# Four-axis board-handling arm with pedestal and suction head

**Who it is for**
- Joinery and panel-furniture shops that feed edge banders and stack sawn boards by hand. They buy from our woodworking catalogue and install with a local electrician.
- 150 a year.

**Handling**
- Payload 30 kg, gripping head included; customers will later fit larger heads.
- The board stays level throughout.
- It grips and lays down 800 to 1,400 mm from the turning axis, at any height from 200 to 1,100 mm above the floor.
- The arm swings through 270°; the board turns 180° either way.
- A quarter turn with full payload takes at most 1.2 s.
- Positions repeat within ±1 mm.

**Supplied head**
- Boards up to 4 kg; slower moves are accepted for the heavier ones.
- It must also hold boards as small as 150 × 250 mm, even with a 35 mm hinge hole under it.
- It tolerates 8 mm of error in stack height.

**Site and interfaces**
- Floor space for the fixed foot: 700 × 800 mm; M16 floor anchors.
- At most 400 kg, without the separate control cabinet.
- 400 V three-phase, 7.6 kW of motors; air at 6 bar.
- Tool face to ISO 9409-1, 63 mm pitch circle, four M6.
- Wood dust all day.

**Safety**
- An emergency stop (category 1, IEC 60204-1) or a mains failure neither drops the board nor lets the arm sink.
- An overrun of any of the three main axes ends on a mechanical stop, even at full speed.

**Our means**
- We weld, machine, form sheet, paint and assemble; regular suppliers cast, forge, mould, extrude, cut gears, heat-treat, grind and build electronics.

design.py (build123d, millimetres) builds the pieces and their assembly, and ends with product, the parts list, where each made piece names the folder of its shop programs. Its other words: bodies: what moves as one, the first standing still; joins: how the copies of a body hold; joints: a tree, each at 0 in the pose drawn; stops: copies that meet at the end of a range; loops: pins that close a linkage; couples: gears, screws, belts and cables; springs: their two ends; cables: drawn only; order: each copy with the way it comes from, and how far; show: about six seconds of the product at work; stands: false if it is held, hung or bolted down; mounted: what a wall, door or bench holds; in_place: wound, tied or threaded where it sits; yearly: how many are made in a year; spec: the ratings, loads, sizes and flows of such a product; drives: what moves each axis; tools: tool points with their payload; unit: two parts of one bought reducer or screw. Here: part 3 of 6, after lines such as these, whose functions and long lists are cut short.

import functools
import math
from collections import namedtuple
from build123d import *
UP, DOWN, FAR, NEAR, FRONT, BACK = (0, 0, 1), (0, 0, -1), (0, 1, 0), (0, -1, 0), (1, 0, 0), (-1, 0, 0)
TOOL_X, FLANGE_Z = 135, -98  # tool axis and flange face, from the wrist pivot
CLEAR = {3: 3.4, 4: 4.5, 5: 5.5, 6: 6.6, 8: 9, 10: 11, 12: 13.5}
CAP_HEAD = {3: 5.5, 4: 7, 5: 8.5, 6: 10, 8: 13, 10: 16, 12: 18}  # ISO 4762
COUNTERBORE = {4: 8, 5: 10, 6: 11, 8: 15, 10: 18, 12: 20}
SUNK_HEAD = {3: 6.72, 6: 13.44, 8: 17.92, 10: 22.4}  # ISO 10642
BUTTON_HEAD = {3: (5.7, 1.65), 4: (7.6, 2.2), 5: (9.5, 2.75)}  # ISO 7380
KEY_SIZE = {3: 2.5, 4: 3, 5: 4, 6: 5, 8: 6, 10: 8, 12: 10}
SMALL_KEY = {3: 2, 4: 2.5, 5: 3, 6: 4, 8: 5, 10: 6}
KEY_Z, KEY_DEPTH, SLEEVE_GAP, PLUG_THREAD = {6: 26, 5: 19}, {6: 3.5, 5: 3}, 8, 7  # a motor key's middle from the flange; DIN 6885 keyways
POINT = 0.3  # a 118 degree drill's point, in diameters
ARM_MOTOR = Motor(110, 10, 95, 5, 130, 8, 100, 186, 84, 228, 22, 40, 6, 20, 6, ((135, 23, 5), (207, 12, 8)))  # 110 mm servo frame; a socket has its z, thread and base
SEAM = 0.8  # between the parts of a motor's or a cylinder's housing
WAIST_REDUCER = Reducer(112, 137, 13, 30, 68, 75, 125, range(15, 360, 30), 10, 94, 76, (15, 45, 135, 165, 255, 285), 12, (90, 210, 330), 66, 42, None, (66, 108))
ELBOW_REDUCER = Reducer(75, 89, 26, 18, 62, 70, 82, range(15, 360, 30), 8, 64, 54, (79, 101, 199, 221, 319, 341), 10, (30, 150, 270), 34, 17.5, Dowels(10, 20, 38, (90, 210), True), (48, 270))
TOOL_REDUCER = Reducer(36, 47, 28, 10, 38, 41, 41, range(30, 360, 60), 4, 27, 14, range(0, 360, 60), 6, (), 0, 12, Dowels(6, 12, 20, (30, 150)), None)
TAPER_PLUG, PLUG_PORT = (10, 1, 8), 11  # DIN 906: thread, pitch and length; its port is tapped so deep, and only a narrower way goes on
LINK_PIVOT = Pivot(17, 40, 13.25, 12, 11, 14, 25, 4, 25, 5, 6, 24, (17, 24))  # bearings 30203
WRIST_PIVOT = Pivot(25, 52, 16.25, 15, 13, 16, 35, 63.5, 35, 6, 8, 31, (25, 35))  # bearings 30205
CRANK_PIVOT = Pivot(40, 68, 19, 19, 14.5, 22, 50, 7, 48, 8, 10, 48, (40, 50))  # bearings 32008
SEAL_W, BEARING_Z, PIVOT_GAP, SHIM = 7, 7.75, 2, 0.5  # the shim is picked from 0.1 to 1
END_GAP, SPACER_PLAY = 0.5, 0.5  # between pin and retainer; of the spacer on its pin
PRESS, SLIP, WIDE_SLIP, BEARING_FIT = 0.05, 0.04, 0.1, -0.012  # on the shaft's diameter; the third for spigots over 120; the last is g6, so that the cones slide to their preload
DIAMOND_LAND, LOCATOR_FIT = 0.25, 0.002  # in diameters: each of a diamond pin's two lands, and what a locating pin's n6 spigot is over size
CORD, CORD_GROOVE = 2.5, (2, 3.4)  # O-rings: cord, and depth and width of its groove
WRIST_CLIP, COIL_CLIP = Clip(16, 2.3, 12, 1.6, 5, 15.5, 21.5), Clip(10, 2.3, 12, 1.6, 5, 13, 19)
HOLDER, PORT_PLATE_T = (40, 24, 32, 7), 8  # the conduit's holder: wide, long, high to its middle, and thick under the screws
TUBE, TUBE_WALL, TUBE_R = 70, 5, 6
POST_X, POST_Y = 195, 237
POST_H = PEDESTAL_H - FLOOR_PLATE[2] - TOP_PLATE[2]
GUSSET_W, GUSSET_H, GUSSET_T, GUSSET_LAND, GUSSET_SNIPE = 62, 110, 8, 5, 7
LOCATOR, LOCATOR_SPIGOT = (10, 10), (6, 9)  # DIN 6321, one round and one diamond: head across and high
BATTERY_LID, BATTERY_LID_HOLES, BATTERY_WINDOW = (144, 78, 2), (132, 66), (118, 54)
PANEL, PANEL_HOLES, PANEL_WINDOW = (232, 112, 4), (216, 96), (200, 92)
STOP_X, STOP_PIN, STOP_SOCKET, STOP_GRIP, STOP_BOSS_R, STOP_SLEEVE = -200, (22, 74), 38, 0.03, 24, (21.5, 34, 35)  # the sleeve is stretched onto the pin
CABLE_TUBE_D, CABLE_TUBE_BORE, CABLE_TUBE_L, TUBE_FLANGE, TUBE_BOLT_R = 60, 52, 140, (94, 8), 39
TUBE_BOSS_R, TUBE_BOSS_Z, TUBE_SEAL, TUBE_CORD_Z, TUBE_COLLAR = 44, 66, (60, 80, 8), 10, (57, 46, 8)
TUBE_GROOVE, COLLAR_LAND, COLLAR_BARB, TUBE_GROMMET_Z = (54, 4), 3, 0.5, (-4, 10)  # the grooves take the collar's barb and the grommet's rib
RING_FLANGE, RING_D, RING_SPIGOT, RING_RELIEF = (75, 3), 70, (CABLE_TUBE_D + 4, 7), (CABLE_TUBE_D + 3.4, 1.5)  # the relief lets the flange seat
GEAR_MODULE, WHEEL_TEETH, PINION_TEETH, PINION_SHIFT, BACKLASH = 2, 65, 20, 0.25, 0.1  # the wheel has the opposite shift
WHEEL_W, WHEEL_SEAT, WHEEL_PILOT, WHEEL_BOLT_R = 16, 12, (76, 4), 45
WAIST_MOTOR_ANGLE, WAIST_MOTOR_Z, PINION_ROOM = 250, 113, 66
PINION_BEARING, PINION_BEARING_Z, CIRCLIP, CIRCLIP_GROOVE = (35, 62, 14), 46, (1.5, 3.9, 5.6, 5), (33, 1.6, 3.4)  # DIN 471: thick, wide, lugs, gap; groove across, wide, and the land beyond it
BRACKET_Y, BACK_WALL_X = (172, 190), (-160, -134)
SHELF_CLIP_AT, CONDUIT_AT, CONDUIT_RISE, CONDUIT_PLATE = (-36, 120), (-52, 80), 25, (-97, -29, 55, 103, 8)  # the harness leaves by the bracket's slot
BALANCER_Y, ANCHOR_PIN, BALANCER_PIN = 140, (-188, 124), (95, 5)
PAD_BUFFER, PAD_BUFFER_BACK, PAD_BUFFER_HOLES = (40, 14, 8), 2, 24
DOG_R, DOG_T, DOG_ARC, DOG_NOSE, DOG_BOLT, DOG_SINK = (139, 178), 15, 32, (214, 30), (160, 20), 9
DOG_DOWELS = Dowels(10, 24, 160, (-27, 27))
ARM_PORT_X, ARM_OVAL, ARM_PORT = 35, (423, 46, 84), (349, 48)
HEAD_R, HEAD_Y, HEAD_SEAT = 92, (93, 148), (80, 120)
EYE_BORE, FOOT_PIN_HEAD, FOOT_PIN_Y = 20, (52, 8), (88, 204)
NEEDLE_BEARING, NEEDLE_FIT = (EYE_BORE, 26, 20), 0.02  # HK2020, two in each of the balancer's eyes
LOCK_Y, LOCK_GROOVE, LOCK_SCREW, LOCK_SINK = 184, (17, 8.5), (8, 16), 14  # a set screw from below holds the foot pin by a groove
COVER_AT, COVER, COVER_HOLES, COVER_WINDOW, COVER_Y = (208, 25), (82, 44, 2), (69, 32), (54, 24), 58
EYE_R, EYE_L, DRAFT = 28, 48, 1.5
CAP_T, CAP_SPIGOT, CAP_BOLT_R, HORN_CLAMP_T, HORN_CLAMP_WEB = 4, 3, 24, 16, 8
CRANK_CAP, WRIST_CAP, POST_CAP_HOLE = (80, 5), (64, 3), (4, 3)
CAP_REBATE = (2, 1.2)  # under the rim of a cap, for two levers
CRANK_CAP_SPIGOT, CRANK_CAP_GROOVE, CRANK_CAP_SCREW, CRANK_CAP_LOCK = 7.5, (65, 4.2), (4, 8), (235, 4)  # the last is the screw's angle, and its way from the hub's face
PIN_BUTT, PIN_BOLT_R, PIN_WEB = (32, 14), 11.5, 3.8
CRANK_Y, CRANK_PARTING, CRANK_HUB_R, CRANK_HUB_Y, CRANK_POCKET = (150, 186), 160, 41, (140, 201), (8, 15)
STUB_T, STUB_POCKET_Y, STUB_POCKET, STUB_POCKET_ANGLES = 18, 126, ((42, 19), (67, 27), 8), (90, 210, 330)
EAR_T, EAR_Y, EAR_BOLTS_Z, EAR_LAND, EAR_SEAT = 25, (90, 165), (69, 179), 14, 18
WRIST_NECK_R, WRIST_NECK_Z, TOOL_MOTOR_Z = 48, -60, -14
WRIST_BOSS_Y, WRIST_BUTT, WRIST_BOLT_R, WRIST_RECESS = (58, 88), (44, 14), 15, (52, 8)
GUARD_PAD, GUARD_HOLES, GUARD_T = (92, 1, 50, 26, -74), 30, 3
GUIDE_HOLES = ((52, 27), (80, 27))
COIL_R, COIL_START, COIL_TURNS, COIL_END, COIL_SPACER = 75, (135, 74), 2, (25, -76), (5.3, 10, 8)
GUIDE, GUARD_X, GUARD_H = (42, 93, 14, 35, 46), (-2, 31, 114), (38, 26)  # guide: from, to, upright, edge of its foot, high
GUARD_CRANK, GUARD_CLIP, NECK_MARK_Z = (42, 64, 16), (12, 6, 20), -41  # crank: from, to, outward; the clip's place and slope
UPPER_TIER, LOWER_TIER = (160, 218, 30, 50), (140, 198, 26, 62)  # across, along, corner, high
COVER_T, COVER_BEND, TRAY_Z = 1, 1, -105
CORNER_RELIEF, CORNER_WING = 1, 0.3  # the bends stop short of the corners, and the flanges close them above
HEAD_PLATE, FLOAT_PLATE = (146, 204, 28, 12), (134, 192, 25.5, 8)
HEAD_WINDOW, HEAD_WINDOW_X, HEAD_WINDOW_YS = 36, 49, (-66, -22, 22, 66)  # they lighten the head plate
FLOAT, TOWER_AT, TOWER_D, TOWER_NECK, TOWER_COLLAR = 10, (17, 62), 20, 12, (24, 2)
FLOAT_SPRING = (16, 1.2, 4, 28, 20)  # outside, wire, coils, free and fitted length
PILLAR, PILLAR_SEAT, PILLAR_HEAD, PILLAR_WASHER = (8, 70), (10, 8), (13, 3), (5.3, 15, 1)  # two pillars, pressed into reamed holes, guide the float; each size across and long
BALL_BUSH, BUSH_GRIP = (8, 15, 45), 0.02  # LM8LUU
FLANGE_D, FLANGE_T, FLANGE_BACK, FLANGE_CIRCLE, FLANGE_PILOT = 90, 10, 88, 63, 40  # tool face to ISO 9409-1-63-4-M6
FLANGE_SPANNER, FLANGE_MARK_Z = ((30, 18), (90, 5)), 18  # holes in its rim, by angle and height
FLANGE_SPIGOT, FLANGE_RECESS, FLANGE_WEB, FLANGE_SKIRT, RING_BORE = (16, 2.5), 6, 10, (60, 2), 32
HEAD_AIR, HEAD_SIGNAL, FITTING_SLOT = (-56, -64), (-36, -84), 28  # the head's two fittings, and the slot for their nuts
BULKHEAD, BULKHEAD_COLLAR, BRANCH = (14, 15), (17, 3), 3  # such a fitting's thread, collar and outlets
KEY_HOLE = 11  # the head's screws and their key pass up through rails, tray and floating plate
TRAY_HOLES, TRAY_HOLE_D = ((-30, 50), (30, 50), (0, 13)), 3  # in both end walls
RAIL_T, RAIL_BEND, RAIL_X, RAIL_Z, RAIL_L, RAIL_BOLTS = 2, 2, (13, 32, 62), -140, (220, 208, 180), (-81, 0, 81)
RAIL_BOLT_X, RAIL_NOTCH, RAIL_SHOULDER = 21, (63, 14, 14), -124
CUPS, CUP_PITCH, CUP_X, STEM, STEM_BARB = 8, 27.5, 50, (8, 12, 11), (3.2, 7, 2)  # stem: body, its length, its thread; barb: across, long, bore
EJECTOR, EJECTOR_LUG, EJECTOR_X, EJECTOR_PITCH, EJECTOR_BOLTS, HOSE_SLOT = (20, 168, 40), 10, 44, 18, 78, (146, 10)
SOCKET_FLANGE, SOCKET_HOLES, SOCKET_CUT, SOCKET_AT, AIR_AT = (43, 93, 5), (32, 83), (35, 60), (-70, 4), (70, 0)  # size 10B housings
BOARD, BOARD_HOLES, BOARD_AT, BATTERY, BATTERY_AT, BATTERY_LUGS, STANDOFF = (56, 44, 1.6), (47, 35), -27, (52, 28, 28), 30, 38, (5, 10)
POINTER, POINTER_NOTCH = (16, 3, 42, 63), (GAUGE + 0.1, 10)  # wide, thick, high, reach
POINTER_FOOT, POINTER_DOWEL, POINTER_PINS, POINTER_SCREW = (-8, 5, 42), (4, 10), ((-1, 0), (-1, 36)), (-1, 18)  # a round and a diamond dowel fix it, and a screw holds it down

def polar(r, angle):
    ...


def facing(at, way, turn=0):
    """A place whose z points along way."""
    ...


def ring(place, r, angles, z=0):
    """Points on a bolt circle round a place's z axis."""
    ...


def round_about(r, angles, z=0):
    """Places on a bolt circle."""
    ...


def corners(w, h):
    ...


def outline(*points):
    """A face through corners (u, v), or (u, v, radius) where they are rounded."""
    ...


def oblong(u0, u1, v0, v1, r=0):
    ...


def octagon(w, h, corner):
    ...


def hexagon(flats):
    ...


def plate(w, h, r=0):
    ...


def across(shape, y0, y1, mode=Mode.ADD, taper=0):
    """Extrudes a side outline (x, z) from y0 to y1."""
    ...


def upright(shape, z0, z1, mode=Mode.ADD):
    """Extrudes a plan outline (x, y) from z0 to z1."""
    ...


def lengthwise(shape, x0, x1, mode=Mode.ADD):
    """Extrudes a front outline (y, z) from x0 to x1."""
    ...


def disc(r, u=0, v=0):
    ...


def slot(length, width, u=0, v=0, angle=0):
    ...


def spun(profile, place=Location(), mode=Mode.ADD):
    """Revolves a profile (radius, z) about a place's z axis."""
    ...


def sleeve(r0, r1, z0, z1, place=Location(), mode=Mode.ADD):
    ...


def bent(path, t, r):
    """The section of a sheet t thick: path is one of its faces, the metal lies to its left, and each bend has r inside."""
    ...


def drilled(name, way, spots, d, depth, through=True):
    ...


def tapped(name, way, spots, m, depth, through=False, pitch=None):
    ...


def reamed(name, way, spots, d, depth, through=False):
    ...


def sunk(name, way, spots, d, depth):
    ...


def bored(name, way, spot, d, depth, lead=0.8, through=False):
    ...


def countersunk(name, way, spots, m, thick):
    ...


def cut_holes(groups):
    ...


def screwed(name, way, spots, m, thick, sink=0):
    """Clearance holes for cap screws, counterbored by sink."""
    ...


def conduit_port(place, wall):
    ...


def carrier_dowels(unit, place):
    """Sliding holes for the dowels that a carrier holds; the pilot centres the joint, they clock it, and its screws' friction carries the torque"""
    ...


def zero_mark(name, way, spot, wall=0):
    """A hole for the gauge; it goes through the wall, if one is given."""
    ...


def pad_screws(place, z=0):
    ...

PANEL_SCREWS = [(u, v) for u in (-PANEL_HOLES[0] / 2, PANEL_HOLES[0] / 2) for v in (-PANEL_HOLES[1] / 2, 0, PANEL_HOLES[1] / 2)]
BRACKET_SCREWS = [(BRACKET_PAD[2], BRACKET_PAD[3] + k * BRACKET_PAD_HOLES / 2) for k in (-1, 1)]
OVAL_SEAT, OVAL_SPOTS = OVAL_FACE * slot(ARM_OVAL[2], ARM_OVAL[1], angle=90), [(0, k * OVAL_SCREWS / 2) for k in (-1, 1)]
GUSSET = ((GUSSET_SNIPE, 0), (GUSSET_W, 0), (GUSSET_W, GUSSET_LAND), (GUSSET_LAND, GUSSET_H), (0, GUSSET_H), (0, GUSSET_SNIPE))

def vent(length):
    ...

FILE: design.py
def square_tube(length):
    with BuildPart() as tube:
        upright(plate(TUBE, TUBE, TUBE_R), 0, length)
        upright(plate(TUBE - 2 * TUBE_WALL, TUBE - 2 * TUBE_WALL, TUBE_R - TUBE_WALL), 0, length, Mode.SUBTRACT)
        cut_holes(vent(length))
    return tube.part


def make_pedestal_post():
    return square_tube(POST_H)


def make_short_rail():
    return square_tube(2 * POST_X - TUBE)


def make_long_rail():
    return square_tube(2 * POST_Y - TUBE)


def make_gusset():
    with BuildPart() as gusset:
        upright(outline(*GUSSET), 0, GUSSET_T)
    return gusset.part


# ================================================================ fittings of the base
def flat_sheet(shape, t, *cuts):
    with BuildPart() as sheet:
        upright(shape, 0, t)
        for cut in cuts:
            upright(cut, 0, t, Mode.SUBTRACT)
    return sheet.part


def holes_at(spots, d):
    return [disc(d / 2, u, v) for u, v in spots]


SOCKET_SCREWS = [(at + u, v) for at in SOCKET_AT for u, v in corners(*SOCKET_HOLES)]
PANEL_TAPS = [tapped("socket screws", UP, [(u, v, PANEL[2]) for u, v in SOCKET_SCREWS], 4, PANEL[2], True)]
BOARD_POSTS = [(BOARD_AT + u, v) for u, v in corners(*BOARD_HOLES)]
BATTERY_POSTS = [(BATTERY_AT, v) for v in (-BATTERY_LUGS / 2, BATTERY_LUGS / 2)]
POINTER_HOLES = [drilled("screw", UP, [(*POINTER_SCREW, POINTER[1])], CLEAR[5], POINTER[1]),
                 reamed("dowels", UP, [(*at, POINTER[1]) for at in POINTER_PINS], POINTER_DOWEL[0] + SLIP / 2, POINTER[1], True)._replace(lead=0)]
POINTER_PATH = ((POINTER_FOOT[0], 0), (12, 0), (12, POINTER[2] - POINTER[1]), (12 + POINTER[3], POINTER[2] - POINTER[1]))


def panel_blank():
    return flat_sheet(plate(*PANEL[:2], 4), PANEL[2], *holes_at(PANEL_SCREWS, CLEAR[5]), disc(7.2, *AIR_AT), *[Pos(u, 0) * plate(*SOCKET_CUT, 2) for u in SOCKET_AT])


def make_connector_panel():
    with BuildPart() as panel:
        add(panel_blank())
        cut_holes(PANEL_TAPS)
    return panel.part


def make_battery_lid():
    return flat_sheet(plate(*BATTERY_LID[:2], 3), BATTERY_LID[2], *holes_at(corners(*BATTERY_LID_HOLES), CLEAR[4]))


def make_backup_board():
    """Shares one lithium cell among the four absolute encoders, and bridges a change of cell"""
    return flat_sheet(plate(*BOARD[:2], 2), BOARD[2], *holes_at(corners(*BOARD_HOLES), 3.2))


def pointer_strip():
    with BuildPart() as strip:
        across(bent(POINTER_PATH, POINTER[1], POINTER[1]), -POINTER[0] / 2, POINTER[0] / 2)
        upright(outline((POINTER_FOOT[0], 0), (POINTER_FOOT[1], 0), (*POINTER_FOOT[1:], 3), (*POINTER_FOOT[::2], 3)), 0, POINTER[1])
        upright(slot(2 * POINTER_NOTCH[1], POINTER_NOTCH[0], POINTER_PATH[-1][0]), 0, POINTER[2], Mode.SUBTRACT)  # takes the gauge's pin
    return strip.part


def make_zero_pointer():
    with BuildPart() as pointer:
        add(pointer_strip())
        cut_holes(POINTER_HOLES)
    return pointer.part


DOG_HOLES = [*screwed("screws", DOWN, ring(Pos(0, 0, -DOG_T), DOG_BOLT[0], (-DOG_BOLT[1], DOG_BOLT[1])), 8, DOG_T, DOG_SINK),
             reamed("dowels", DOWN, ring(Pos(0, 0, -DOG_T), DOG_DOWELS.ring, DOG_DOWELS.angles), DOG_DOWELS.d + SLIP / 2, DOG_T, True)]


def dog_outline():
    with BuildSketch() as dog:
        add(disc(DOG_R[1]))
        add(outline((0, 0), polar(300, -DOG_ARC), polar(300, DOG_ARC)), mode=Mode.INTERSECT)
        add(oblong(DOG_R[0], DOG_NOSE[0], -DOG_NOSE[1] / 2, DOG_NOSE[1] / 2))
        Circle(DOG_R[0], mode=Mode.SUBTRACT)
        fillet(dog.vertices(), 6)
    return dog.sketch.face()


def make_stop_dog():
    with BuildPart() as dog:
        upright(dog_outline(), -DOG_T, 0)
        cut_holes(DOG_HOLES)
    return dog.part


# ================================================================ turned pieces: each is its profile (radius, z), then its holes
def turned(profile, holes=()):
    with BuildPart() as piece:
        spun(profile)
        cut_holes(holes)
    return piece.part


def plain_pin_profile(d, length):
    return [(0, 0), (d / 2 - 1, 0), (d / 2, 1), (d / 2, length - 1), (d / 2 - 1, length), (0, length)]


def stop_pin_profile():
    return plain_pin_profile(STOP_PIN[0] + STOP_GRIP, STOP_PIN[1])


def make_stop_pin():
    return turned(stop_pin_profile())


TUBE_LEAD = (1.5, 4)  # the cone that opens the seal's lip


def cable_tube_profile():
    r, bore, rim, (deep, wide) = (CABLE_TUBE_D - SLIP) / 2, CABLE_TUBE_BORE / 2, TUBE_FLANGE[0] / 2, CORD_GROOVE
    return [(bore, 0.5 - TUBE_FLANGE[1]), (bore + 0.5, -TUBE_FLANGE[1]), (rim, -TUBE_FLANGE[1]), (rim, 0), (r, 0), (r, TUBE_CORD_Z - wide / 2), (r - deep, TUBE_CORD_Z - wide / 2),
            (r - deep, TUBE_CORD_Z + wide / 2), (r, TUBE_CORD_Z + wide / 2), (r, CABLE_TUBE_L - TUBE_LEAD[1]), (r - TUBE_LEAD[0], CABLE_TUBE_L), (bore + 0.5, CABLE_TUBE_L), (bore, CABLE_TUBE_L - 0.5)]


COLLAR_GROOVE_Z = COLLAR_LAND - TUBE_FLANGE[1]
CABLE_TUBE_HOLES = [drilled("screws", DOWN, ring(Pos(0, 0, -TUBE_FLANGE[1]), TUBE_BOLT_R, range(45, 360, 90)), CLEAR[6], TUBE_FLANGE[1])]


def make_cable_tube():
    with BuildPart() as tube:
        spun(cable_tube_profile())
        upright(disc(TUBE_GROOVE[0] / 2), COLLAR_GROOVE_Z, COLLAR_GROOVE_Z + TUBE_GROOVE[1], Mode.SUBTRACT)
        cut_holes(CABLE_TUBE_HOLES)
    return tube.part

COLLAR_NECK = ((CABLE_TUBE_BORE - WIDE_SLIP) / 2, -COLLAR_LAND - 0.2)  # radius, and z of the barb's back


def tube_collar_profile():
    """Rounds the tube's lower mouth for the harness, and snaps into its groove"""
    (d, bore, high), (neck, back), barb = TUBE_COLLAR, COLLAR_NECK, CABLE_TUBE_BORE / 2 + COLLAR_BARB
    return [(bore / 2, -high), (neck - 0.5, -high), (barb, back - 0.8), (barb, back), (neck, back), (neck, 0), (d / 2, 0), (d / 2, high, 1.5), (bore / 2, high, 3.5)]


def make_tube_collar():
    return turned(tube_collar_profile())


def grommet_ring_profile():
    """Is pressed into the turret's roof, and carries the grommet that turns the harness with it."""
    bore, seat, deep, (flange, t), top = CABLE_TUBE_BORE / 2, (RING_SPIGOT[0] + PRESS) / 2, RING_SPIGOT[1], RING_FLANGE, TUBE_GROMMET_Z[1]
    return [(bore, -deep), (seat - 0.5, -deep), (seat, 0.5 - deep), (seat, 0), (flange / 2, 0), (flange / 2, t), (RING_D / 2, t), (RING_D / 2, top - 1), (RING_D / 2 - 1, top), (bore + 1, top), (bore, top - 1)]


def make_grommet_ring():
    with BuildPart() as holder:
        spun(grommet_ring_profile())
        upright(disc(TUBE_GROOVE[0] / 2), -TUBE_GROOVE[1] / 2, TUBE_GROOVE[1] / 2, Mode.SUBTRACT)
        sleeve(RING_RELIEF[0] / 2, RING_D / 2, -RING_RELIEF[1], 0, mode=Mode.SUBTRACT)
    return holder.part


def pin_profile(pivot, butt):
    """Butt in its boss, journal under the seal, and the seat of both bearings"""
    end, r, journal, seat = pivot_end(pivot) - END_GAP, (butt[0] - SLIP / 2) / 2, pivot.journal / 2, (pivot.bore + BEARING_FIT) / 2
    return [(0, -butt[1]), (r - 0.8, -butt[1]), (r, 0.8 - butt[1]), (r, -PIVOT_GAP), (journal, -PIVOT_GAP), (journal, BEARING_Z - 1.5), (journal - 0.6, BEARING_Z),
            (seat, BEARING_Z), (seat, end - 1), (seat - 1, end), (0, end)]


def pivot_end(pivot):
    return BEARING_Z + 2 * pivot.width + pivot.span


def end_screw(pivot):
    return tapped("retainer screw", UP, [(0, 0, pivot_end(pivot) - END_GAP)], pivot.screw, 2 * pivot.screw + 2)


LINK_PIN_HOLES = [end_screw(LINK_PIVOT), tapped("butt screws", DOWN, ring(Pos(0, 0, -PIN_BUTT[1]), PIN_BOLT_R, range(30, 360, 60)), 4, 7.5)]
WRIST_PIN_HOLES = [end_screw(WRIST_PIVOT), tapped("butt screws", DOWN, ring(Pos(0, 0, -WRIST_BUTT[1]), WRIST_BOLT_R, range(30, 360, 60)), 5, 7.5)]
STUB_Z, STUB_POCKET_Z = HEAD_SEAT[1] - CRANK_HUB_Y[0], STUB_POCKET_Y - CRANK_HUB_Y[0]
STUB_HOLES = [end_screw(CRANK_PIVOT), drilled("carrier screws", UP, ring(Pos(0, 0, STUB_POCKET_Z), ELBOW_REDUCER.hub_ring, ELBOW_REDUCER.hub_bolts), CLEAR[10], STUB_POCKET_Z - STUB_Z)]


def make_link_pin():
    return turned(pin_profile(LINK_PIVOT, PIN_BUTT), LINK_PIN_HOLES)


def make_wrist_pin():
    return turned(pin_profile(WRIST_PIVOT, WRIST_BUTT), WRIST_PIN_HOLES)


STUB_BLENDS = (1, 0.8)  # at the foot of the seal's journal, and of the bearings' seat


def stub_profile():
    r, face, (journal, chamfer, shoulder, seat, *end) = HEAD_SEAT[0] - WIDE_SLIP / 2, STUB_Z + STUB_T, pin_profile(CRANK_PIVOT, WRIST_BUTT)[4:]
    return [(0, STUB_Z), (r - 1, STUB_Z), (r, STUB_Z + 1), (r, face - 1), (r - 1, face), (*journal, STUB_BLENDS[0]), chamfer, shoulder, (*seat, STUB_BLENDS[1]), *end]


def stub_pockets():
    (u0, v0), (u1, v1), r = STUB_POCKET
    return [Rot(0, 0, angle) * outline((u0, -v0, r), (u1, -v1, r), (u1, v1, r), (u0, v0, r)) for angle in STUB_POCKET_ANGLES]


def make_elbow_stub():
    with BuildPart() as stub:
        spun(stub_profile())
        for pocket in stub_pockets():
            upright(pocket, STUB_POCKET_Z, 0, Mode.SUBTRACT)
        cut_holes(STUB_HOLES)
    return stub.part


def spacer_span(pivot):
    """Where the spacer begins and ends on its pin; the shim follows it."""
    return BEARING_Z + pivot.cone, pivot_end(pivot) - pivot.cone - SHIM


def spacer_profile(pivot):
    (start, end), bore, r = spacer_span(pivot), (pivot.bore + SPACER_PLAY) / 2, pivot.spacer / 2
    return [(bore, start), (r, start), (r, end), (bore, end)]


def make_link_spacer():
    return turned(spacer_profile(LINK_PIVOT))


def make_crank_spacer():
    return turned(spacer_profile(CRANK_PIVOT))


def make_wrist_spacer():
    return turned(spacer_profile(WRIST_PIVOT))


def retainer_profile(pivot):
    r, hole, head, t = pivot.retainer / 2, CLEAR[pivot.screw] / 2, SUNK_HEAD[pivot.screw] / 2, pivot.retainer_t
    return [(hole, 0), (r, 0), (r, t - 0.5), (r - 0.5, t), (head, t), (hole, t - head + hole)]


def make_link_retainer():
    return turned(retainer_profile(LINK_PIVOT))


def make_axle_retainer():
    return turned(retainer_profile(WRIST_PIVOT))


def make_crank_retainer():
    return turned(retainer_profile(CRANK_PIVOT))


def cap_profile(d, t, seat, hollow=0, rebate=CAP_REBATE, deep=CAP_SPIGOT):
    """A cap whose spigot, below z = 0, enters the seat; a hollow one clears what lies under it."""
    inside = [(0, 0), (hollow / 2, 0), (hollow / 2, -deep)] if hollow else [(0, -deep)]
    rim = [(d / 2 - rebate[0], 0), (d / 2 - rebate[0], rebate[1]), (d / 2, rebate[1])] if rebate else [(d / 2, 0)]
    return [*inside, (seat / 2 - 0.5, -deep), (seat / 2, 0.5 - deep), (seat / 2, 0), *rim, (d / 2, t - t / 5), (d / 2 - t / 5, t), (0, t)]


CAPS = {
    "screwed": cap_profile(2 * EYE_R, CAP_T, LINK_PIVOT.od - 2 * SLIP, rebate=None),
    "plain": cap_profile(2 * EYE_R, CAP_T, LINK_PIVOT.od + PRESS),
    "crank": cap_profile(*CRANK_CAP, CRANK_PIVOT.od - 2 * SLIP, CRANK_PIVOT.retainer + 2, deep=CRANK_CAP_SPIGOT),
    "wrist": cap_profile(*WRIST_CAP, WRIST_PIVOT.od + PRESS, 42),
}
CAP_HOLES = countersunk("screws", UP, ring(Pos(0, 0, CAP_T), CAP_BOLT_R, range(0, 360, 60)), 3, CAP_T)


def make_screwed_cap():
    return turned(CAPS["screwed"], CAP_HOLES)


def make_plain_cap():
    return turned(CAPS["plain"])


def make_post_cap():
    return turned(CAPS["plain"], [drilled("centre hole", UP, [(0, 0, CAP_T)], *POST_CAP_HOLE, False)])


HORN_CLAMP_H = EYE_L + PIVOT_GAP + HORN_CLAMP_T - pivot_end(LINK_PIVOT)
HORN_CLAMP_HOLES = [drilled("pin spanner", UP, ring(Pos(0, 0, HORN_CLAMP_H), PIN_BOLT_R, range(30, 360, 60)), 5, 6, False)]


def horn_clamp_profile():
    """The retainer at the horn: its nose runs in a second seal."""
    nose, hole, sink, top = LINK_PIVOT.journal / 2, CLEAR[6] / 2, COUNTERBORE[6] / 2, HORN_CLAMP_H
    return [(hole, 0), (nose - 1, 0), (nose, 2), (nose, top - HORN_CLAMP_T), (EYE_R, top - HORN_CLAMP_T), (EYE_R, top - 1), (EYE_R - 1, top), (sink, top), (sink, HORN_CLAMP_WEB), (hole, HORN_CLAMP_WEB)]


def make_horn_clamp():
    return turned(horn_clamp_profile(), HORN_CLAMP_HOLES)


CRANK_GROOVE_Z = [k * CRANK_CAP_GROOVE[1] / 2 - CRANK_CAP_LOCK[1] for k in (-1, 1)]


def make_crank_cap():
    with BuildPart() as cap:
        spun(CAPS["crank"])
        sleeve(CRANK_CAP_GROOVE[0] / 2, CRANK_CAP[0] / 2, *CRANK_GROOVE_Z, mode=Mode.SUBTRACT)
    return cap.part


def make_wrist_cap():
    return turned(CAPS["wrist"])


FOOT_PIN_L = FOOT_PIN_Y[1] - FOOT_PIN_HEAD[1] - FOOT_PIN_Y[0]
ANCHOR_PIN_L = EAR_Y[1] - EAR_Y[0] - EAR_T + 2 * EAR_SEAT - 1


def foot_pin_profile():
    r, (d, t) = (EYE_BORE - NEEDLE_FIT) / 2, FOOT_PIN_HEAD
    return [(0, -FOOT_PIN_L), (r - 1, -FOOT_PIN_L), (r, 2 - FOOT_PIN_L), (r, 0, 0.5), (d / 2, 0), (d / 2, t - 1), (d / 2 - 1, t), (0, t)]


def anchor_pin_profile():
    return plain_pin_profile(EYE_BORE - NEEDLE_FIT, ANCHOR_PIN_L)


LOCK_Z = [LOCK_Y - FOOT_PIN_Y[1] + FOOT_PIN_HEAD[1] + k * LOCK_GROOVE[1] / 2 for k in (-1, 1)]
FOOT_PIN_PULLER = tapped("puller", UP, [(0, 0, FOOT_PIN_HEAD[1])], 8, 14)  # draws the pin when the balancer is changed


def make_foot_pin():
    with BuildPart() as pin:
        spun(foot_pin_profile())
        sleeve(LOCK_GROOVE[0] / 2, EYE_BORE, *LOCK_Z, mode=Mode.SUBTRACT)
        cut_holes([FOOT_PIN_PULLER])
    return pin.part


def make_anchor_pin():
    return turned(anchor_pin_profile())


EAR_BACK, EAR_BOLT = BACK_WALL_X[0] - ANCHOR_PIN[0], (EAR_BOLTS_Z[1] - EAR_BOLTS_Z[0]) / 2
EAR_HOLES = [
    bored("anchor pin H7", UP, (0, 0, EAR_T), EYE_BORE, EAR_SEAT),
    drilled("knock-out hole", UP, [(0, 0, EAR_T - EAR_SEAT)], CLEAR[5], EAR_T - EAR_SEAT),
    drilled("screws", FRONT, [(EAR_BACK, v, EAR_T / 2) for v in (-EAR_BOLT, EAR_BOLT)], CLEAR[8], EAR_LAND),
]


def ear_outline():
    land, end, root = EAR_BACK - EAR_LAND, EAR_BOLT + 11, EAR_BOLT - 10
    return outline((EAR_BACK, -end), (EAR_BACK, end), (land, end, 2), (land, root, 6), (-37, 0, 14), (land, -root, 6), (land, -end, 2))


def make_anchor_ear():
    with BuildPart() as ear:
        upright(ear_outline(), 0, EAR_T)
        cut_holes(EAR_HOLES)
    return ear.part


# ================================================================ waist gears
PINION_Z = (WAIST_REDUCER.seat + 10 - WAIST_MOTOR_Z, PINION_BEARING_Z - WAIST_MOTOR_Z)  # from the motor's face
CIRCLIP_Z = PINION_Z[1] + PINION_BEARING[2]
JOURNAL_R, JOURNAL_END = (PINION_BEARING[0] - BEARING_FIT) / 2, CIRCLIP_Z + sum(CIRCLIP_GROOVE[1:])  # k5
PINION_WEB, PINION_HUB, PINION_KEYWAY, PINION_RELIEF = 28, 33, 13.8, (28.5, 3)  # the keyway is to DIN 6885, from the axis; broach and wheel run out in the relief
WHEEL_HOLES = screwed("screws", UP, ring(Pos(0, 0, WHEEL_W), WHEEL_BOLT_R, range(0, 360, 60)), 6, WHEEL_W, 7)


def gear_outline(teeth, shift):
    """Involute teeth of 20 degrees, with a tooth on +x."""
    pitch = GEAR_MODULE * teeth / 2
    base, tip, root = pitch * math.cos(math.radians(20)), pitch + (1 + shift) * GEAR_MODULE, pitch - (1.25 - shift) * GEAR_MODULE
    involute = lambda r: math.degrees(math.sqrt((r / base) ** 2 - 1) - math.acos(base / r))
    half = lambda r: 90 / teeth + math.degrees((shift * GEAR_MODULE * math.tan(math.radians(20)) - BACKLASH / 2) / pitch) + involute(pitch) - involute(max(r, base))
    foot = root + 0.38 * GEAR_MODULE
    flank = [(r, half(r)) for r in (foot + (tip - foot) * k / 5 for k in range(6))]
    heel = half(foot) + math.degrees(0.3 * GEAR_MODULE / root)
    edges = []
    for k in range(teeth):
        at = lambda r, angle: polar(r, 360 * k / teeth + angle)
        edges += [Edge.make_three_point_arc(at(root, -heel), at(root + 0.12 * GEAR_MODULE, -0.7 * half(foot) - 0.3 * heel), at(foot, -half(foot))),
                  Edge.make_spline([Vector(at(r, -a)) for r, a in flank]),
                  Edge.make_three_point_arc(at(tip, -half(tip)), at(tip, 0), at(tip, half(tip))),
                  Edge.make_spline([Vector(at(r, a)) for r, a in flank[::-1]]),
                  Edge.make_three_point_arc(at(foot, half(foot)), at(root + 0.12 * GEAR_MODULE, 0.7 * half(foot) + 0.3 * heel), at(root, heel)),
                  Edge.make_line(at(root, heel), at(root, 360 / teeth - heel))]
    return Face(Wire(edges))


def wheel_profile():
    tip, bore = GEAR_MODULE * (WHEEL_TEETH / 2 + 1 - PINION_SHIFT), CABLE_TUBE_D / 2 + 2
    return [(WHEEL_PILOT[0] / 2 + 0.5, 0), (tip, 0), (tip, WHEEL_W), (bore, WHEEL_W), (bore, WHEEL_PILOT[1] + 1), (WHEEL_PILOT[0] / 2, WHEEL_PILOT[1] + 1, 0.8), (WHEEL_PILOT[0] / 2, 0.5)]


def make_centre_gear():
    with BuildPart() as wheel:
        spun(wheel_profile())
        upright(gear_outline(WHEEL_TEETH, -PINION_SHIFT), 0, WHEEL_W, Mode.INTERSECT)
        cut_holes(WHEEL_HOLES)
    return wheel.part


def pinion_profile():
    (z0, z1), tip, bore, hub, end = PINION_Z, GEAR_MODULE * (PINION_TEETH / 2 + 1 + PINION_SHIFT), ARM_MOTOR.shaft / 2, PINION_HUB / 2, -ARM_MOTOR.shaft_l
    return [(COUNTERBORE[6] / 2, z0), (tip, z0), (tip, z1), (JOURNAL_R, z1), (JOURNAL_R, JOURNAL_END), (hub, JOURNAL_END + 3), (hub, -SLEEVE_GAP),
            (bore + 0.5, -SLEEVE_GAP), (bore, -SLEEVE_GAP - 0.5), (bore, end), (CLEAR[6] / 2, end), (CLEAR[6] / 2, end - PINION_WEB), (COUNTERBORE[6] / 2, end - PINION_WEB)]


def make_waist_pinion():
    with BuildPart() as pinion:
        spun(pinion_profile())
        with BuildPart(mode=Mode.SUBTRACT):
            upright(disc(40), *PINION_Z)
            upright(gear_outline(PINION_TEETH, PINION_SHIFT), *PINION_Z, Mode.SUBTRACT)
        sleeve(CIRCLIP_GROOVE[0] / 2, PINION_BEARING[0], CIRCLIP_Z, CIRCLIP_Z + CIRCLIP_GROOVE[1], mode=Mode.SUBTRACT)
        upright(disc(PINION_RELIEF[0] / 2), -ARM_MOTOR.shaft_l, PINION_RELIEF[1] - ARM_MOTOR.shaft_l, Mode.SUBTRACT)
        upright(oblong(0, PINION_KEYWAY, -ARM_MOTOR.key / 2, ARM_MOTOR.key / 2), -ARM_MOTOR.shaft_l, -SLEEVE_GAP, Mode.SUBTRACT)
    return pinion.part


# ================================================================ covers, and plates that take the conduit's fittings
GUARD_SCREWS = [(GUARD_PAD[0] + k * GUARD_HOLES / 2, GUARD_PAD[1]) for k in (-1, 1)]
GUIDE_PATH = ((GUIDE[2], GUIDE[4]), (GUIDE[2], 0), (GUIDE[3], 0))
GUIDE_SLOTS = [(x, 26) for x in (66, 84)]
CONDUIT_PLATE_HOLES = [conduit_port(Pos(*CONDUIT_AT, PORT_PLATE_T), PORT_PLATE_T), drilled("screws", UP, [(u, v, PORT_PLATE_T) for u, v in BRACKET_SCREWS], CLEAR[6], PORT_PLATE_T)]
OVAL_COVER_HOLES = [conduit_port(Pos(0, 0, PORT_PLATE_T), PORT_PLATE_T), drilled("screws", UP, [(u, v, PORT_PLATE_T) for u, v in OVAL_SPOTS], CLEAR[5], PORT_PLATE_T)]


def make_conduit_plate():
    """Lies on the bracket's pad, and reaches over its slot"""
    with BuildPart() as port:
        upright(oblong(*CONDUIT_PLATE), 0, PORT_PLATE_T)
        cut_holes(CONDUIT_PLATE_HOLES)
    return port.part


def oval_cover_outline():
    return slot(ARM_OVAL[2] - 1, ARM_OVAL[1] - 1, angle=90)


def make_oval_cover():
    """Shuts the upper arm's oval, through which the harness is drawn in"""
    with BuildPart() as cover:
        upright(oval_cover_outline(), 0, PORT_PLATE_T)
        cut_holes(OVAL_COVER_HOLES)
    return cover.part


def make_forearm_cover():
    return flat_sheet(plate(*COVER[:2], 4), COVER[2], *holes_at(corners(*COVER_HOLES), CLEAR[4]))


GUARD_CLIP_FACE = facing((*GUARD_CLIP[:2], GUARD_CRANK[2]), DOWN, 90 + GUARD_CLIP[2])
GUARD_HOLE = [tapped("clip screw", DOWN, ring(GUARD_CLIP_FACE, WRIST_CLIP.reach, [0]), WRIST_CLIP.screw, GUARD_T, True)]


def guard_strip():
    """Cranked outward, so that the cables pass between it and the forearm's tip."""
    (x0, x1, x2), (wide, narrow), z, (start, end, out) = GUARD_X, (h / 2 for h in GUARD_H), GUARD_PAD[1] - 1, GUARD_CRANK
    edge = [(x0, narrow, 2), (x0 + 8, wide, 2), (x1, wide, 2), (x1 + 5, narrow, 2), (x2, narrow, 2)]
    with BuildPart() as guard:
        across(bent(((x0, out), (start, out), (end, 0), (x2, 0)), GUARD_T, GUARD_T), z - wide, z + wide)
        upright(outline(*[(x, z - v, r) for x, v, r in edge], *[(x, z + v, r) for x, v, r in edge[::-1]]), 0, out + GUARD_T, Mode.INTERSECT)
        for hole in holes_at(GUARD_SCREWS, CLEAR[5]):
            upright(hole, 0, GUARD_T, Mode.SUBTRACT)
    return guard.part


def make_cable_guard():
    with BuildPart() as guard:
        add(guard_strip())
        cut_holes(GUARD_HOLE)
    return guard.part


def make_cable_guide():
    with BuildPart() as guide:
        lengthwise(bent(GUIDE_PATH, COVER[2], COVER[2]), *GUIDE[:2])
        across(outline((GUIDE[0], 14), (GUIDE[0] + 20, GUIDE[4]), (GUIDE[0], GUIDE[4])), GUIDE[2], GUIDE[2] + COVER[2], Mode.SUBTRACT)  # clears the forearm
        for x, z in GUIDE_SLOTS:  # for cable ties
            across(slot(14, 4, x, z, 90), GUIDE[2], GUIDE[2] + COVER[2], Mode.SUBTRACT)
        for x, y in GUIDE_HOLES:
            upright(disc(CLEAR[4] / 2, x, y), 0, COVER[2], Mode.SUBTRACT)
    return guide.part


# ================================================================ tool flange and suction head
FLANGE_H = WRIST_NECK_Z + TOOL_REDUCER.seat - TOOL_REDUCER.length - FLANGE_Z
TOOL_BOLTS, TOOL_DOWEL = [polar(FLANGE_CIRCLE / 2, a) for a in range(45, 360, 90)], polar(FLANGE_CIRCLE / 2, 90)
TOWERS = corners(2 * TOWER_AT[0], 2 * TOWER_AT[1])
PILLARS, SPRING_TOWERS = TOWERS[::3], TOWERS[1:3]  # on the two diagonals
HEAD_WINDOWS = [(k * HEAD_WINDOW_X, y) for k in (-1, 1) for y in HEAD_WINDOW_YS][1:]
HEAD_CLIP_FACE = facing((*COIL_END, COIL_SPACER[2]), UP, -90)
HEAD_CLIP_SCREW = ring(HEAD_CLIP_FACE, COIL_CLIP.reach, [0])[0][:2]
RAIL_SCREWS = [(k * RAIL_BOLT_X, y) for k in (-1, 1) for y in RAIL_BOLTS]
EJECTOR_SCREWS = corners(2 * EJECTOR_X, 2 * EJECTOR_BOLTS)
CUP_YS = [(k - (CUPS - 1) / 2) * CUP_PITCH for k in range(CUPS)]
HEAD_PLATE_Z, FLOAT_PLATE_Z = -COVER_T - HEAD_PLATE[3], TRAY_Z + COVER_T
TOWER_H = HEAD_PLATE_Z - FLOAT - FLOAT_PLATE_Z
FLANGE_HOLES = [
    *screwed("carrier screws", DOWN, ring(Pos(0, 0, FLANGE_RECESS), TOOL_REDUCER.hub_ring, TOOL_REDUCER.hub_bolts), TOOL_REDUCER.hub_bolt, FLANGE_H - FLANGE_RECESS, FLANGE_H - FLANGE_RECESS - FLANGE_WEB),
    carrier_dowels(TOOL_REDUCER, facing((0, 0, FLANGE_H + TOOL_REDUCER.length), DOWN)),
    tapped("tool screws", DOWN, [(x, y, 0) for x, y in TOOL_BOLTS], 6, 12),
    reamed("tool dowel", DOWN, [(*TOOL_DOWEL, 0)], 6, 10),
]
FLANGE_RIM_HOLES = [
    zero_mark("zero mark", NEAR, (0, -FLANGE_BACK / 2, FLANGE_MARK_Z)),
    *[drilled("hook spanner", (*polar(1, angle), 0), [(*polar(FLANGE_D / 2, angle), z)], 6, 5, False) for angle, z in FLANGE_SPANNER],
]
HEAD_PLATE_HOLES = [
    bored("centring ring", UP, (0, 0, HEAD_PLATE[3]), FLANGE_PILOT - 1, HEAD_PLATE[3], 0.5, True),
    drilled("tool screws", UP, [(x, y, HEAD_PLATE[3]) for x, y in TOOL_BOLTS], CLEAR[6], HEAD_PLATE[3]),
    reamed("dowel", UP, [(*TOOL_DOWEL, HEAD_PLATE[3])], 6.03, HEAD_PLATE[3], True),
    sunk("pillars' heads", UP, [(x, y, HEAD_PLATE[3]) for x, y in PILLARS], PILLAR_HEAD[0] + 5, PILLAR_HEAD[1]),
    reamed("pillars", UP, [(x, y, HEAD_PLATE[3] - PILLAR_HEAD[1]) for x, y in PILLARS], PILLAR_SEAT[0], HEAD_PLATE[3] - PILLAR_HEAD[1], True),
    tapped("the coil's clip", UP, [(*HEAD_CLIP_SCREW, HEAD_PLATE[3])], COIL_CLIP.screw, HEAD_PLATE[3], True),
]
FLOAT_PLATE_HOLES = [
    *[holes for x, y in TOWERS for holes in (bored("tower", DOWN, (x, y, 0), TOWER_D, FLOAT_PLATE[3], 0, True), bored("tower's collar", DOWN, (x, y, 0), TOWER_COLLAR[0] + 1, TOWER_COLLAR[1], 0))],
    tapped("rails", DOWN, [(x, y, 0) for x, y in RAIL_SCREWS], 5, FLOAT_PLATE[3], True),
    drilled("key holes", DOWN, [(x, y, 0) for x, y in TOOL_BOLTS], KEY_HOLE, FLOAT_PLATE[3]),
    tapped("ejectors", DOWN, [(x, y, 0) for x, y in EJECTOR_SCREWS], 4, FLOAT_PLATE[3], True),
]


def flange_profile():
    pilot, r, back, spigot, top = FLANGE_PILOT / 2, FLANGE_D / 2, FLANGE_BACK / 2, (FLANGE_SPIGOT[0] - SLIP) / 2, FLANGE_H + FLANGE_SPIGOT[1]
    skirt, lip = FLANGE_SKIRT[0] / 2, FLANGE_H + FLANGE_SKIRT[1]  # the skirt shields the reducer's seal
    return [(0, FLANGE_RECESS), (pilot, FLANGE_RECESS), (pilot, 0.5), (pilot + 0.5, 0), (r - 0.5, 0), (r, 0.5), (r, FLANGE_T), (back, FLANGE_T), (back, lip - 0.5), (back - 0.5, lip), (skirt, lip), (skirt, FLANGE_H),
            (spigot, FLANGE_H), (spigot, top - 0.5), (spigot - 0.5, top), (0, top)]


def make_tool_flange():
    return turned(flange_profile(), FLANGE_HOLES + FLANGE_RIM_HOLES)


def centring_ring_profile():
    seat, r, top = (FLANGE_PILOT - 1 + PRESS) / 2, (FLANGE_PILOT - SLIP) / 2, FLANGE_RECESS - 2
    return [(RING_BORE / 2, HEAD_PLATE_Z + 2), (seat - 0.5, HEAD_PLATE_Z + 2), (seat, HEAD_PLATE_Z + 2.5), (seat, -COVER_T), (r, -COVER_T), (r, top - 0.5), (r - 0.5, top), (RING_BORE / 2, top)]


def make_centring_ring():
    return turned(centring_ring_profile())


def eight_sided(size):
    return outline(*[(u, v, 3) for u, v in octagon(*size[:3])])


def hose_slots():
    return [slot(*HOSE_SLOT, k * EJECTOR_X, 0, 90) for k in (-1, 1)]


def fitting_slot():
    a, b = Vector(HEAD_AIR), Vector(HEAD_SIGNAL)
    return slot((b - a).length + FITTING_SLOT, FITTING_SLOT, *tuple((a + b) / 2)[:2], math.degrees(math.atan2(b.Y - a.Y, b.X - a.X)))


def make_head_plate():
    with BuildPart() as head:
        add(flat_sheet(eight_sided(HEAD_PLATE), HEAD_PLATE[3], fitting_slot(), *holes_at(HEAD_WINDOWS, HEAD_WINDOW)))
        cut_holes(HEAD_PLATE_HOLES)
    return head.part


def make_floating_plate():
    with BuildPart() as floating:
        add(flat_sheet(eight_sided(FLOAT_PLATE), FLOAT_PLATE[3], *hose_slots()))
        cut_holes(FLOAT_PLATE_HOLES)
    return floating.part


def pan_floor(tier):
    """The corners of a pan's flat floor, inside its bends."""
    inset = COVER_T + COVER_BEND
    return octagon(tier[0] - 2 * inset, tier[1] - 2 * inset, tier[2] - inset * (2 - math.sqrt(2)))


def pan(tier, cuts, end_holes=()):
    """An eight-sided pan with its floor on z = 0 and a flange bent up from each side."""
    floor, out = [Vector(p) for p in pan_floor(tier)], COVER_T + COVER_BEND
    with BuildPart() as sheet:
        add(flat_sheet(outline(*pan_floor(tier)), COVER_T, *cuts))
        for a, b in zip(floor, floor[1:] + floor[:1]):
            along = (b - a).normalized()
            section = Plane(a, along.cross(Vector(UP)), -along)
            extrude(section.offset(-CORNER_RELIEF) * bent(((0, 0), (out, 0), (out, tier[3])), COVER_T, COVER_BEND), (b - a).length - 2 * CORNER_RELIEF, dir=along)
            extrude(section.offset(CORNER_WING) * oblong(COVER_BEND, out, out + 2 * CORNER_RELIEF, tier[3]), (b - a).length + 2 * CORNER_WING, dir=along)
        for hole in end_holes:
            across(hole, -tier[1], tier[1], Mode.SUBTRACT)
    return sheet.part


def head_cover_cuts():
    """As seen from inside the cover, which hangs floor up."""
    flipped = lambda spots: [(x, -y) for x, y in spots]
    return [disc(FLANGE_PILOT / 2 + 0.5), *holes_at(flipped([*TOOL_BOLTS, TOOL_DOWEL]), CLEAR[6]), *holes_at(flipped([HEAD_AIR, HEAD_SIGNAL]), BULKHEAD[0] + 0.4),
            *holes_at(flipped([HEAD_CLIP_SCREW]), CLEAR[COIL_CLIP.screw])]


def tray_cuts():
    return [*hose_slots(), *holes_at(RAIL_SCREWS, CLEAR[5]), *holes_at(TOOL_BOLTS, KEY_HOLE)]


def make_head_cover():
    return pan(UPPER_TIER, head_cover_cuts())


def make_head_tray():
    return pan(LOWER_TIER, tray_cuts(), holes_at(TRAY_HOLES, TRAY_HOLE_D))


RAIL_PATH = ((RAIL_X[2], RAIL_Z - TRAY_Z), (RAIL_X[1] + RAIL_T, RAIL_Z - TRAY_Z), (RAIL_X[1] + RAIL_T, 0), (RAIL_X[0], 0))
RAIL_KEY_HOLES = [drilled("key holes", UP, [(x, y, 0) for x, y in TOOL_BOLTS if x > 0], KEY_HOLE, RAIL_T)]


def rail_strip():
    (foot, web, top), (notch, wide, deep), zone = (v / 2 for v in RAIL_L), RAIL_NOTCH, RAIL_T + RAIL_BEND
    toe = RAIL_X[1] + zone + 2
    with BuildPart() as rail:
        across(bent(RAIL_PATH, RAIL_T, RAIL_BEND), -foot, foot)
        for k in (-1, 1):
            lengthwise(outline((k * top, 0), (k * top, -zone - 1), (k * web, RAIL_SHOULDER - TRAY_Z), (k * web, -50), (k * foot, -50), (k * foot, 0)), 0, toe, Mode.SUBTRACT)
            lengthwise(slot(2 * deep, wide, k * notch, 0, 90), 0, toe, Mode.SUBTRACT)
            lengthwise(oblong(k * notch - wide / 2, k * notch + wide / 2, -zone, 0), 0, toe, Mode.SUBTRACT)
        for y in RAIL_BOLTS:
            upright(disc(CLEAR[5] / 2, RAIL_BOLT_X, y), -RAIL_T, 0, Mode.SUBTRACT)
        for y in CUP_YS:
            upright(disc(CLEAR[6] / 2, CUP_X, y), -50, -zone, Mode.SUBTRACT)
    return rail.part


def make_cup_rail():
    with BuildPart() as rail:
        add(rail_strip())
        cut_holes(RAIL_KEY_HOLES)
    return rail.part


BUSH_Z = (TOWER_H + FLOAT - PILLAR[1], TOWER_H + FLOAT - PILLAR[1] + BALL_BUSH[2])


def tower_flank():
    """A tower is pressed into the floating plate, seats a spring, and stops on the head plate"""
    r, neck, (collar, t), seat = (TOWER_D + PRESS) / 2, TOWER_NECK / 2, TOWER_COLLAR, TOWER_H + FLOAT - FLOAT_SPRING[4]
    return [(collar / 2, 0), (collar / 2, t), (r, t), (r, FLOAT_PLATE[3]), (r - 0.5, FLOAT_PLATE[3] + 2), (r - 0.5, seat), (neck, seat), (neck, TOWER_H - 0.5), (neck - 0.5, TOWER_H)]


def tower_profile():
    """A guide tower also holds a ball bush against its shoulder"""
    bore, fit, room = PILLAR[0] / 2 + 0.5, (BALL_BUSH[1] - BUSH_GRIP) / 2, BALL_BUSH[1] / 2 + 0.25
    return [(room, 0), *tower_flank(), (bore, TOWER_H), (bore, BUSH_Z[1]), (fit, BUSH_Z[1]), (fit, BUSH_Z[0] + 2 * POINT * (room - fit)), (room, BUSH_Z[0])]


def spring_tower_profile():
    return [(0, 0), *tower_flank(), (0, TOWER_H)]


def make_guide_tower():
    return turned(tower_profile())


def make_spring_tower():
    return turned(spring_tower_profile())


def make_float_spring():
    with BuildPart() as spring:
        sleeve(FLOAT_SPRING[0] / 2 - FLOAT_SPRING[1], FLOAT_SPRING[0] / 2, 0, FLOAT_SPRING[4])
    return spring.part


def stem_profile():
    """M5 for the cup below, M6 through the rail, and a nipple for a 4 mm hose."""
    (d, body, thread), (barb, long, bore) = STEM, STEM_BARB
    return [(2.5, -body), (d / 2, -body), (d / 2, -1.5), (d / 2 + 1, -1.5), (d / 2 + 1, 0), (2.3, 0), (2.3, 1.6), (3, 1.6), (3, thread - 0.6), (2.4, thread), (barb / 2, thread), (barb / 2, thread + long - 0.3), (barb / 2 - 0.3, thread + long),
            (bore / 2, thread + long), (bore / 2, 8.5 - body), (2.1, 8 - body), (2.1, 6 - body), (2.5, 6 - body)]


def make_cup_stem():
    return turned(stem_profile())


# ================================================================ bought: screws, pins, seals and bearings
def socket_screw(head, m, length, top, key):
    with BuildPart() as screw:
        spun([(0, -length), (m / 2 - 0.5, -length), (m / 2, 0.5 - length), *head, (0, top)])
        upright(hexagon(key), top - 0.4 * m, top, Mode.SUBTRACT)
    return screw.part


@functools.cache
def cap_screw(m, length):
    r = CAP_HEAD[m] / 2
    return socket_screw([(m / 2, 0), (r, 0), (r, 0.9 * m), (r - 0.1 * m, m)], m, length, m, KEY_SIZE[m])


@functools.cache
def button_screw(m, length):
    r, high = BUTTON_HEAD[m][0] / 2, BUTTON_HEAD[m][1]
    return socket_screw([(m / 2, 0), (r, 0), (r, 0.15 * high), (0.9 * r, 0.4 * high), (0.45 * r, high)], m, length, high, SMALL_KEY[m])

@functools.cache
def sunk_screw(m, length):
    return socket_screw([(m / 2, (m - SUNK_HEAD[m]) / 2), (SUNK_HEAD[m] / 2, 0)], m, length, 0, SMALL_KEY[m])


def set_screw(m, length):
    return socket_screw([(m / 2, 0)], m, length, 0, m / 2)


def taper_plug():
    """Its thread tapers by 1 in 16, and binds with its end flush."""
    d, _, long = TAPER_PLUG
    with BuildPart() as plug:
        spun([(0, -long), (d / 2 - 0.7, -long), (d / 2 - long / 32, 0.6 - long), (d / 2, -0.6), (d / 2 - 0.5, 0), (0, 0)])
        upright(hexagon(d / 2), -long / 2, 0, Mode.SUBTRACT)
    return plug.part


PILLAR_THREAD = tapped("stop screw", DOWN, [(0, 0, -PILLAR[1])], 5, 11)


def guide_pillar():
    """z from the head plate's underside."""
    r, seat, head, top = PILLAR[0] / 2, (PILLAR_SEAT[0] + BUSH_GRIP) / 2, PILLAR_HEAD[0] / 2, HEAD_PLATE[3]
    under, step = top - PILLAR_HEAD[1], top - PILLAR_HEAD[1] - PILLAR_SEAT[1]
    return turned([(0, -PILLAR[1]), (r - 0.3, -PILLAR[1]), (r, 1 - PILLAR[1]), (r, step), (seat - 0.3, step), (seat, step + 0.5), (seat, under), (head, under), (head, top - 0.1), (0, top - 0.1)], [PILLAR_THREAD])


def locating_pin(d, high, shank=LOCATOR_SPIGOT, diamond=False):
    """A diamond keeps its lands on x and has play along y, toward what centres the joint, so that it only clocks it."""
    (spigot, long), r, land = shank, (d + BEARING_FIT) / 2, DIAMOND_LAND * d / 2
    seat = spigot * (1 + LOCATOR_FIT) / 2
    with BuildPart() as pin:
        spun([(0, -long), (seat - 0.4, -long), (seat, 1 - long), (seat, 0), (r, 0), (r, 0.7 * high), (r - 0.08 * high, high), (0, high)])
        for k in (-1, 1) * diamond:
            upright(outline((-d / 2, k * land), (0, k * 0.4 * d), (d / 2, k * land), (d / 2, k * d), (-d / 2, k * d)), 0, high, Mode.SUBTRACT)
    return pin.part


def circlip():
    (t, wide, lug, gap), r = CIRCLIP, CIRCLIP_GROOVE[0] / 2
    with BuildPart() as clip:
        upright(disc(r + 0.8 * wide, 0, 0.2 * wide), 0, t)
        upright(oblong(-1.5 * gap, 1.5 * gap, 1 - r - lug, -0.6 * r, 1), 0, t)
        for cut in (disc(r), oblong(-gap / 2, gap / 2, -2 * r, 0), *holes_at([(k * gap, -r - 2) for k in (-1, 1)], 2.5)):
            upright(cut, 0, t, Mode.SUBTRACT)
    return clip.part


def ball_bearing(bore, od, width):
    """The inner ring with its balls, and the outer ring with its seals."""
    pitch, h = (bore + od) / 4, (od - bore) / 2
    with BuildPart() as inner:
        spun([(bore / 2, 0, 1), (pitch - h / 6, 0), (pitch - h / 6, width), (bore / 2, width, 1)])
        with Locations((0, 0, width / 2)):
            Torus(pitch, 0.3 * h)
    with BuildPart() as outer:
        spun([(pitch + h / 6, 0), (od / 2, 0, 1), (od / 2, width, 1), (pitch + h / 6, width)])
        for z in (0.5, width - 1.5):
            sleeve(pitch - h / 6 + SLIP, pitch + h / 6, z, z + 1)
        with Locations((0, 0, width / 2)):
            Torus(pitch, 0.3 * h + SLIP / 2, mode=Mode.SUBTRACT)
    return inner.part, outer.part


def nut(m, flats, high):
    return flat_sheet(hexagon(flats), high, disc(m / 2))


def bush(bore, d, length):
    return flat_sheet(disc(d / 2), length, disc(bore / 2))


@functools.cache
def dowel(d, length):
    return turned([(0, 0), (0.4 * d, 0), (d / 2, 0.1 * d), (d / 2, length - 0.1 * d), (0.4 * d, length), (0, length)])


def parallel_key(motor):
    return flat_sheet(slot(motor.key_l, motor.key), motor.key)


def o_ring(groove_r):
    with BuildPart() as cord:
        Torus(groove_r + CORD / 2, CORD / 2)
    return cord.part


def lip_seal(d, od, w):
    r, h = d / 2, (od - d) / 2
    case = [(0.93, 0), (1, 0.1), (1, 0.9), (0.93, 1), (0.76, 1), (0.72, 0.95), (0.72, 0.28)]
    lip = [(0.3, 0.28), (0.25, 0.42), (0.3, 0.56), (0.4, 0.66), (0.36, 0.88), (0.23, 0.95), (0, 0.72), (0.205, 0.28), (0.22, 0)]
    return turned([*[(r + a * h, b * w) for a, b in case], *[(r + a * w, b * w) for a, b in lip]])


def raceway(pivot, z):
    """Radius of a taper roller bearing's outer raceway, z from the outer ring's back."""
    return 0.3 * pivot.od + 0.2 * pivot.bore + z * math.tan(math.radians(13.5))


def bearing_cup(pivot):
    return turned([(raceway(pivot, 0), 0), (pivot.od / 2, 0, 1), (pivot.od / 2, pivot.cup), (raceway(pivot, pivot.cup), pivot.cup)])


def bearing_cone(pivot):
    """The inner ring with its rollers."""
    front, low, high, roller = pivot.width - pivot.cone, 0.2 * pivot.width, 0.8 * pivot.width, 0.23 * (pivot.od - pivot.bore)
    inner = lambda z: raceway(pivot, z) - roller
    with BuildPart() as cone:
        spun([(pivot.bore / 2, front), (inner(low) + 1, front), (inner(low) + 1, low), (inner(low) + 0.2, low), (inner(high) + 0.2, high), (inner(high) + 2, high),
              (inner(high) + 2, pivot.width), (pivot.bore / 2, pivot.width, 1)])
        with PolarLocations(0, pivot.rollers), Locations(Pos(raceway(pivot, pivot.width / 2) - roller / 2, 0, pivot.width / 2) * Rot(0, 13.5, 0)):
            Cylinder(roller / 2 * math.cos(math.radians(13.5)) - 0.02, 0.66 * pivot.width)
    return cone.part


def buffer(d, high):
    return turned([(0, -10), (2.5, -10), (3, -9.5), (3, 0), (d / 2, 0), (d / 2, high, min(high / 2, 4)), (0, high)])


def pad_buffer():
    (long, wide, high), spots = PAD_BUFFER, [tuple(at.position) for at in pad_screws(Location(), PAD_BUFFER[2])]
    with BuildPart() as pad:
        upright(plate(long, wide, 2), 0, high)
        cut_holes(screwed("screws", UP, spots, 4, high, high - PAD_BUFFER_BACK))
    return pad.part


def p_clip(clip):
    """The bundle runs along y; the legs lie on z = 0, toward +x."""
    r, half = clip.bore / 2 + clip.wall, clip.wide / 2
    with BuildPart() as band:
        across(disc(r, 0, r), -half, half)
        upright(outline((0, -half), (clip.end, -half, 0.8 * half), (clip.end, half, 0.8 * half), (0, half)), 0, clip.legs)
        across(disc(clip.bore / 2, 0, r), -half, half, Mode.SUBTRACT)
        upright(disc(clip.screw / 2 + 0.2, clip.reach), 0, clip.legs, Mode.SUBTRACT)
    return band.part


# ================================================================ bought: servo motors, z from the flange toward the body
def motor_room(motor):
    """Radius of the housing's bore and of the rotor; where the stator starts and ends, and where the brake ends."""
    return 0.41 * motor.body, 0.24 * motor.body, 0.14 * motor.long, 0.7 * motor.long, 0.88 * motor.long


def motor_sockets(motor):
    """Place and thread of the power socket and of the encoder's, on the motor's +x side."""
    return [(facing((width / 2 + base, 0, z), FRONT), thread) for (z, thread, base), width in zip(motor.sockets, (motor.body, motor.cap))]


def motor_housing(motor):
    bore, _, start, _, end = motor_room(motor)
    journal, reach = motor.shaft / 2 + 1.5, motor.circle / 2
    with BuildPart() as housing:
        body = lambda size: outline(*octagon(size, size, 0.06 * motor.body))
        upright(body(motor.body - 2 * SEAM), motor.thick, motor.long)
        for z0, z1 in ((motor.thick, start), (start + SEAM, end), (end + SEAM, motor.long)):  # front bell, stator's frame and rear bell
            upright(body(motor.body), z0, z1)
        for place in round_about(reach, range(45, 360, 90)):  # flutes that let a key reach the screws
            upright(place * disc(0.95 * motor.bolt), motor.thick, motor.long, Mode.SUBTRACT)
        upright(plate(motor.flange, motor.flange, 0.05 * motor.flange), 0, motor.thick)
        upright(outline(*[(u, v, 0.08 * motor.cap) for u, v in octagon(motor.cap, motor.cap, 0.1 * motor.cap)]), motor.long, motor.total)
        fillet(housing.faces().sort_by(Axis.Z)[-1].edges(), 0.05 * motor.cap)
        pilot = (motor.pilot - SLIP) / 2
        spun([(0, -motor.pilot_h), (pilot - 0.5, -motor.pilot_h), (pilot, 0.5 - motor.pilot_h), (pilot, 0), (0, 0)])
        for (place, thread), (*_, base) in zip(motor_sockets(motor), motor.sockets):
            extrude(place * plate(thread + 10, thread + 10, 2), -base - 1)
            sleeve(0, thread / 2, 0, PLUG_THREAD, place)
        spun([(0, -motor.pilot_h), (journal + 0.3, -motor.pilot_h), (journal + 0.3, 2), (2 * journal, 2), (2 * journal, start), (bore, start), (bore, end), (2 * journal, end), (2 * journal, motor.long - 2),
              (journal + 0.3, motor.long - 2), (journal + 0.3, motor.long + 2), (0.4 * motor.cap, motor.long + 2), (0.4 * motor.cap, motor.total - 3), (0, motor.total - 3)], mode=Mode.SUBTRACT)
        cut_holes([drilled("screws", UP, ring(Pos(0, 0, motor.thick), reach, range(45, 360, 90)), CLEAR[motor.bolt], motor.thick)])
    return housing.part


def motor_stator(motor):
    bore, rotor, start, end, _ = motor_room(motor)
    return turned([(rotor + 0.5, start + 10), (rotor + 4, start + 10), (rotor + 4, start + 1, 2), (bore - 2, start + 1, 2), (bore - 2, start + 10), (bore, start + 10), (bore, end - 10),
                   (bore - 2, end - 10), (bore - 2, end - 1, 2), (rotor + 4, end - 1, 2), (rotor + 4, end - 10), (rotor + 0.5, end - 10)])
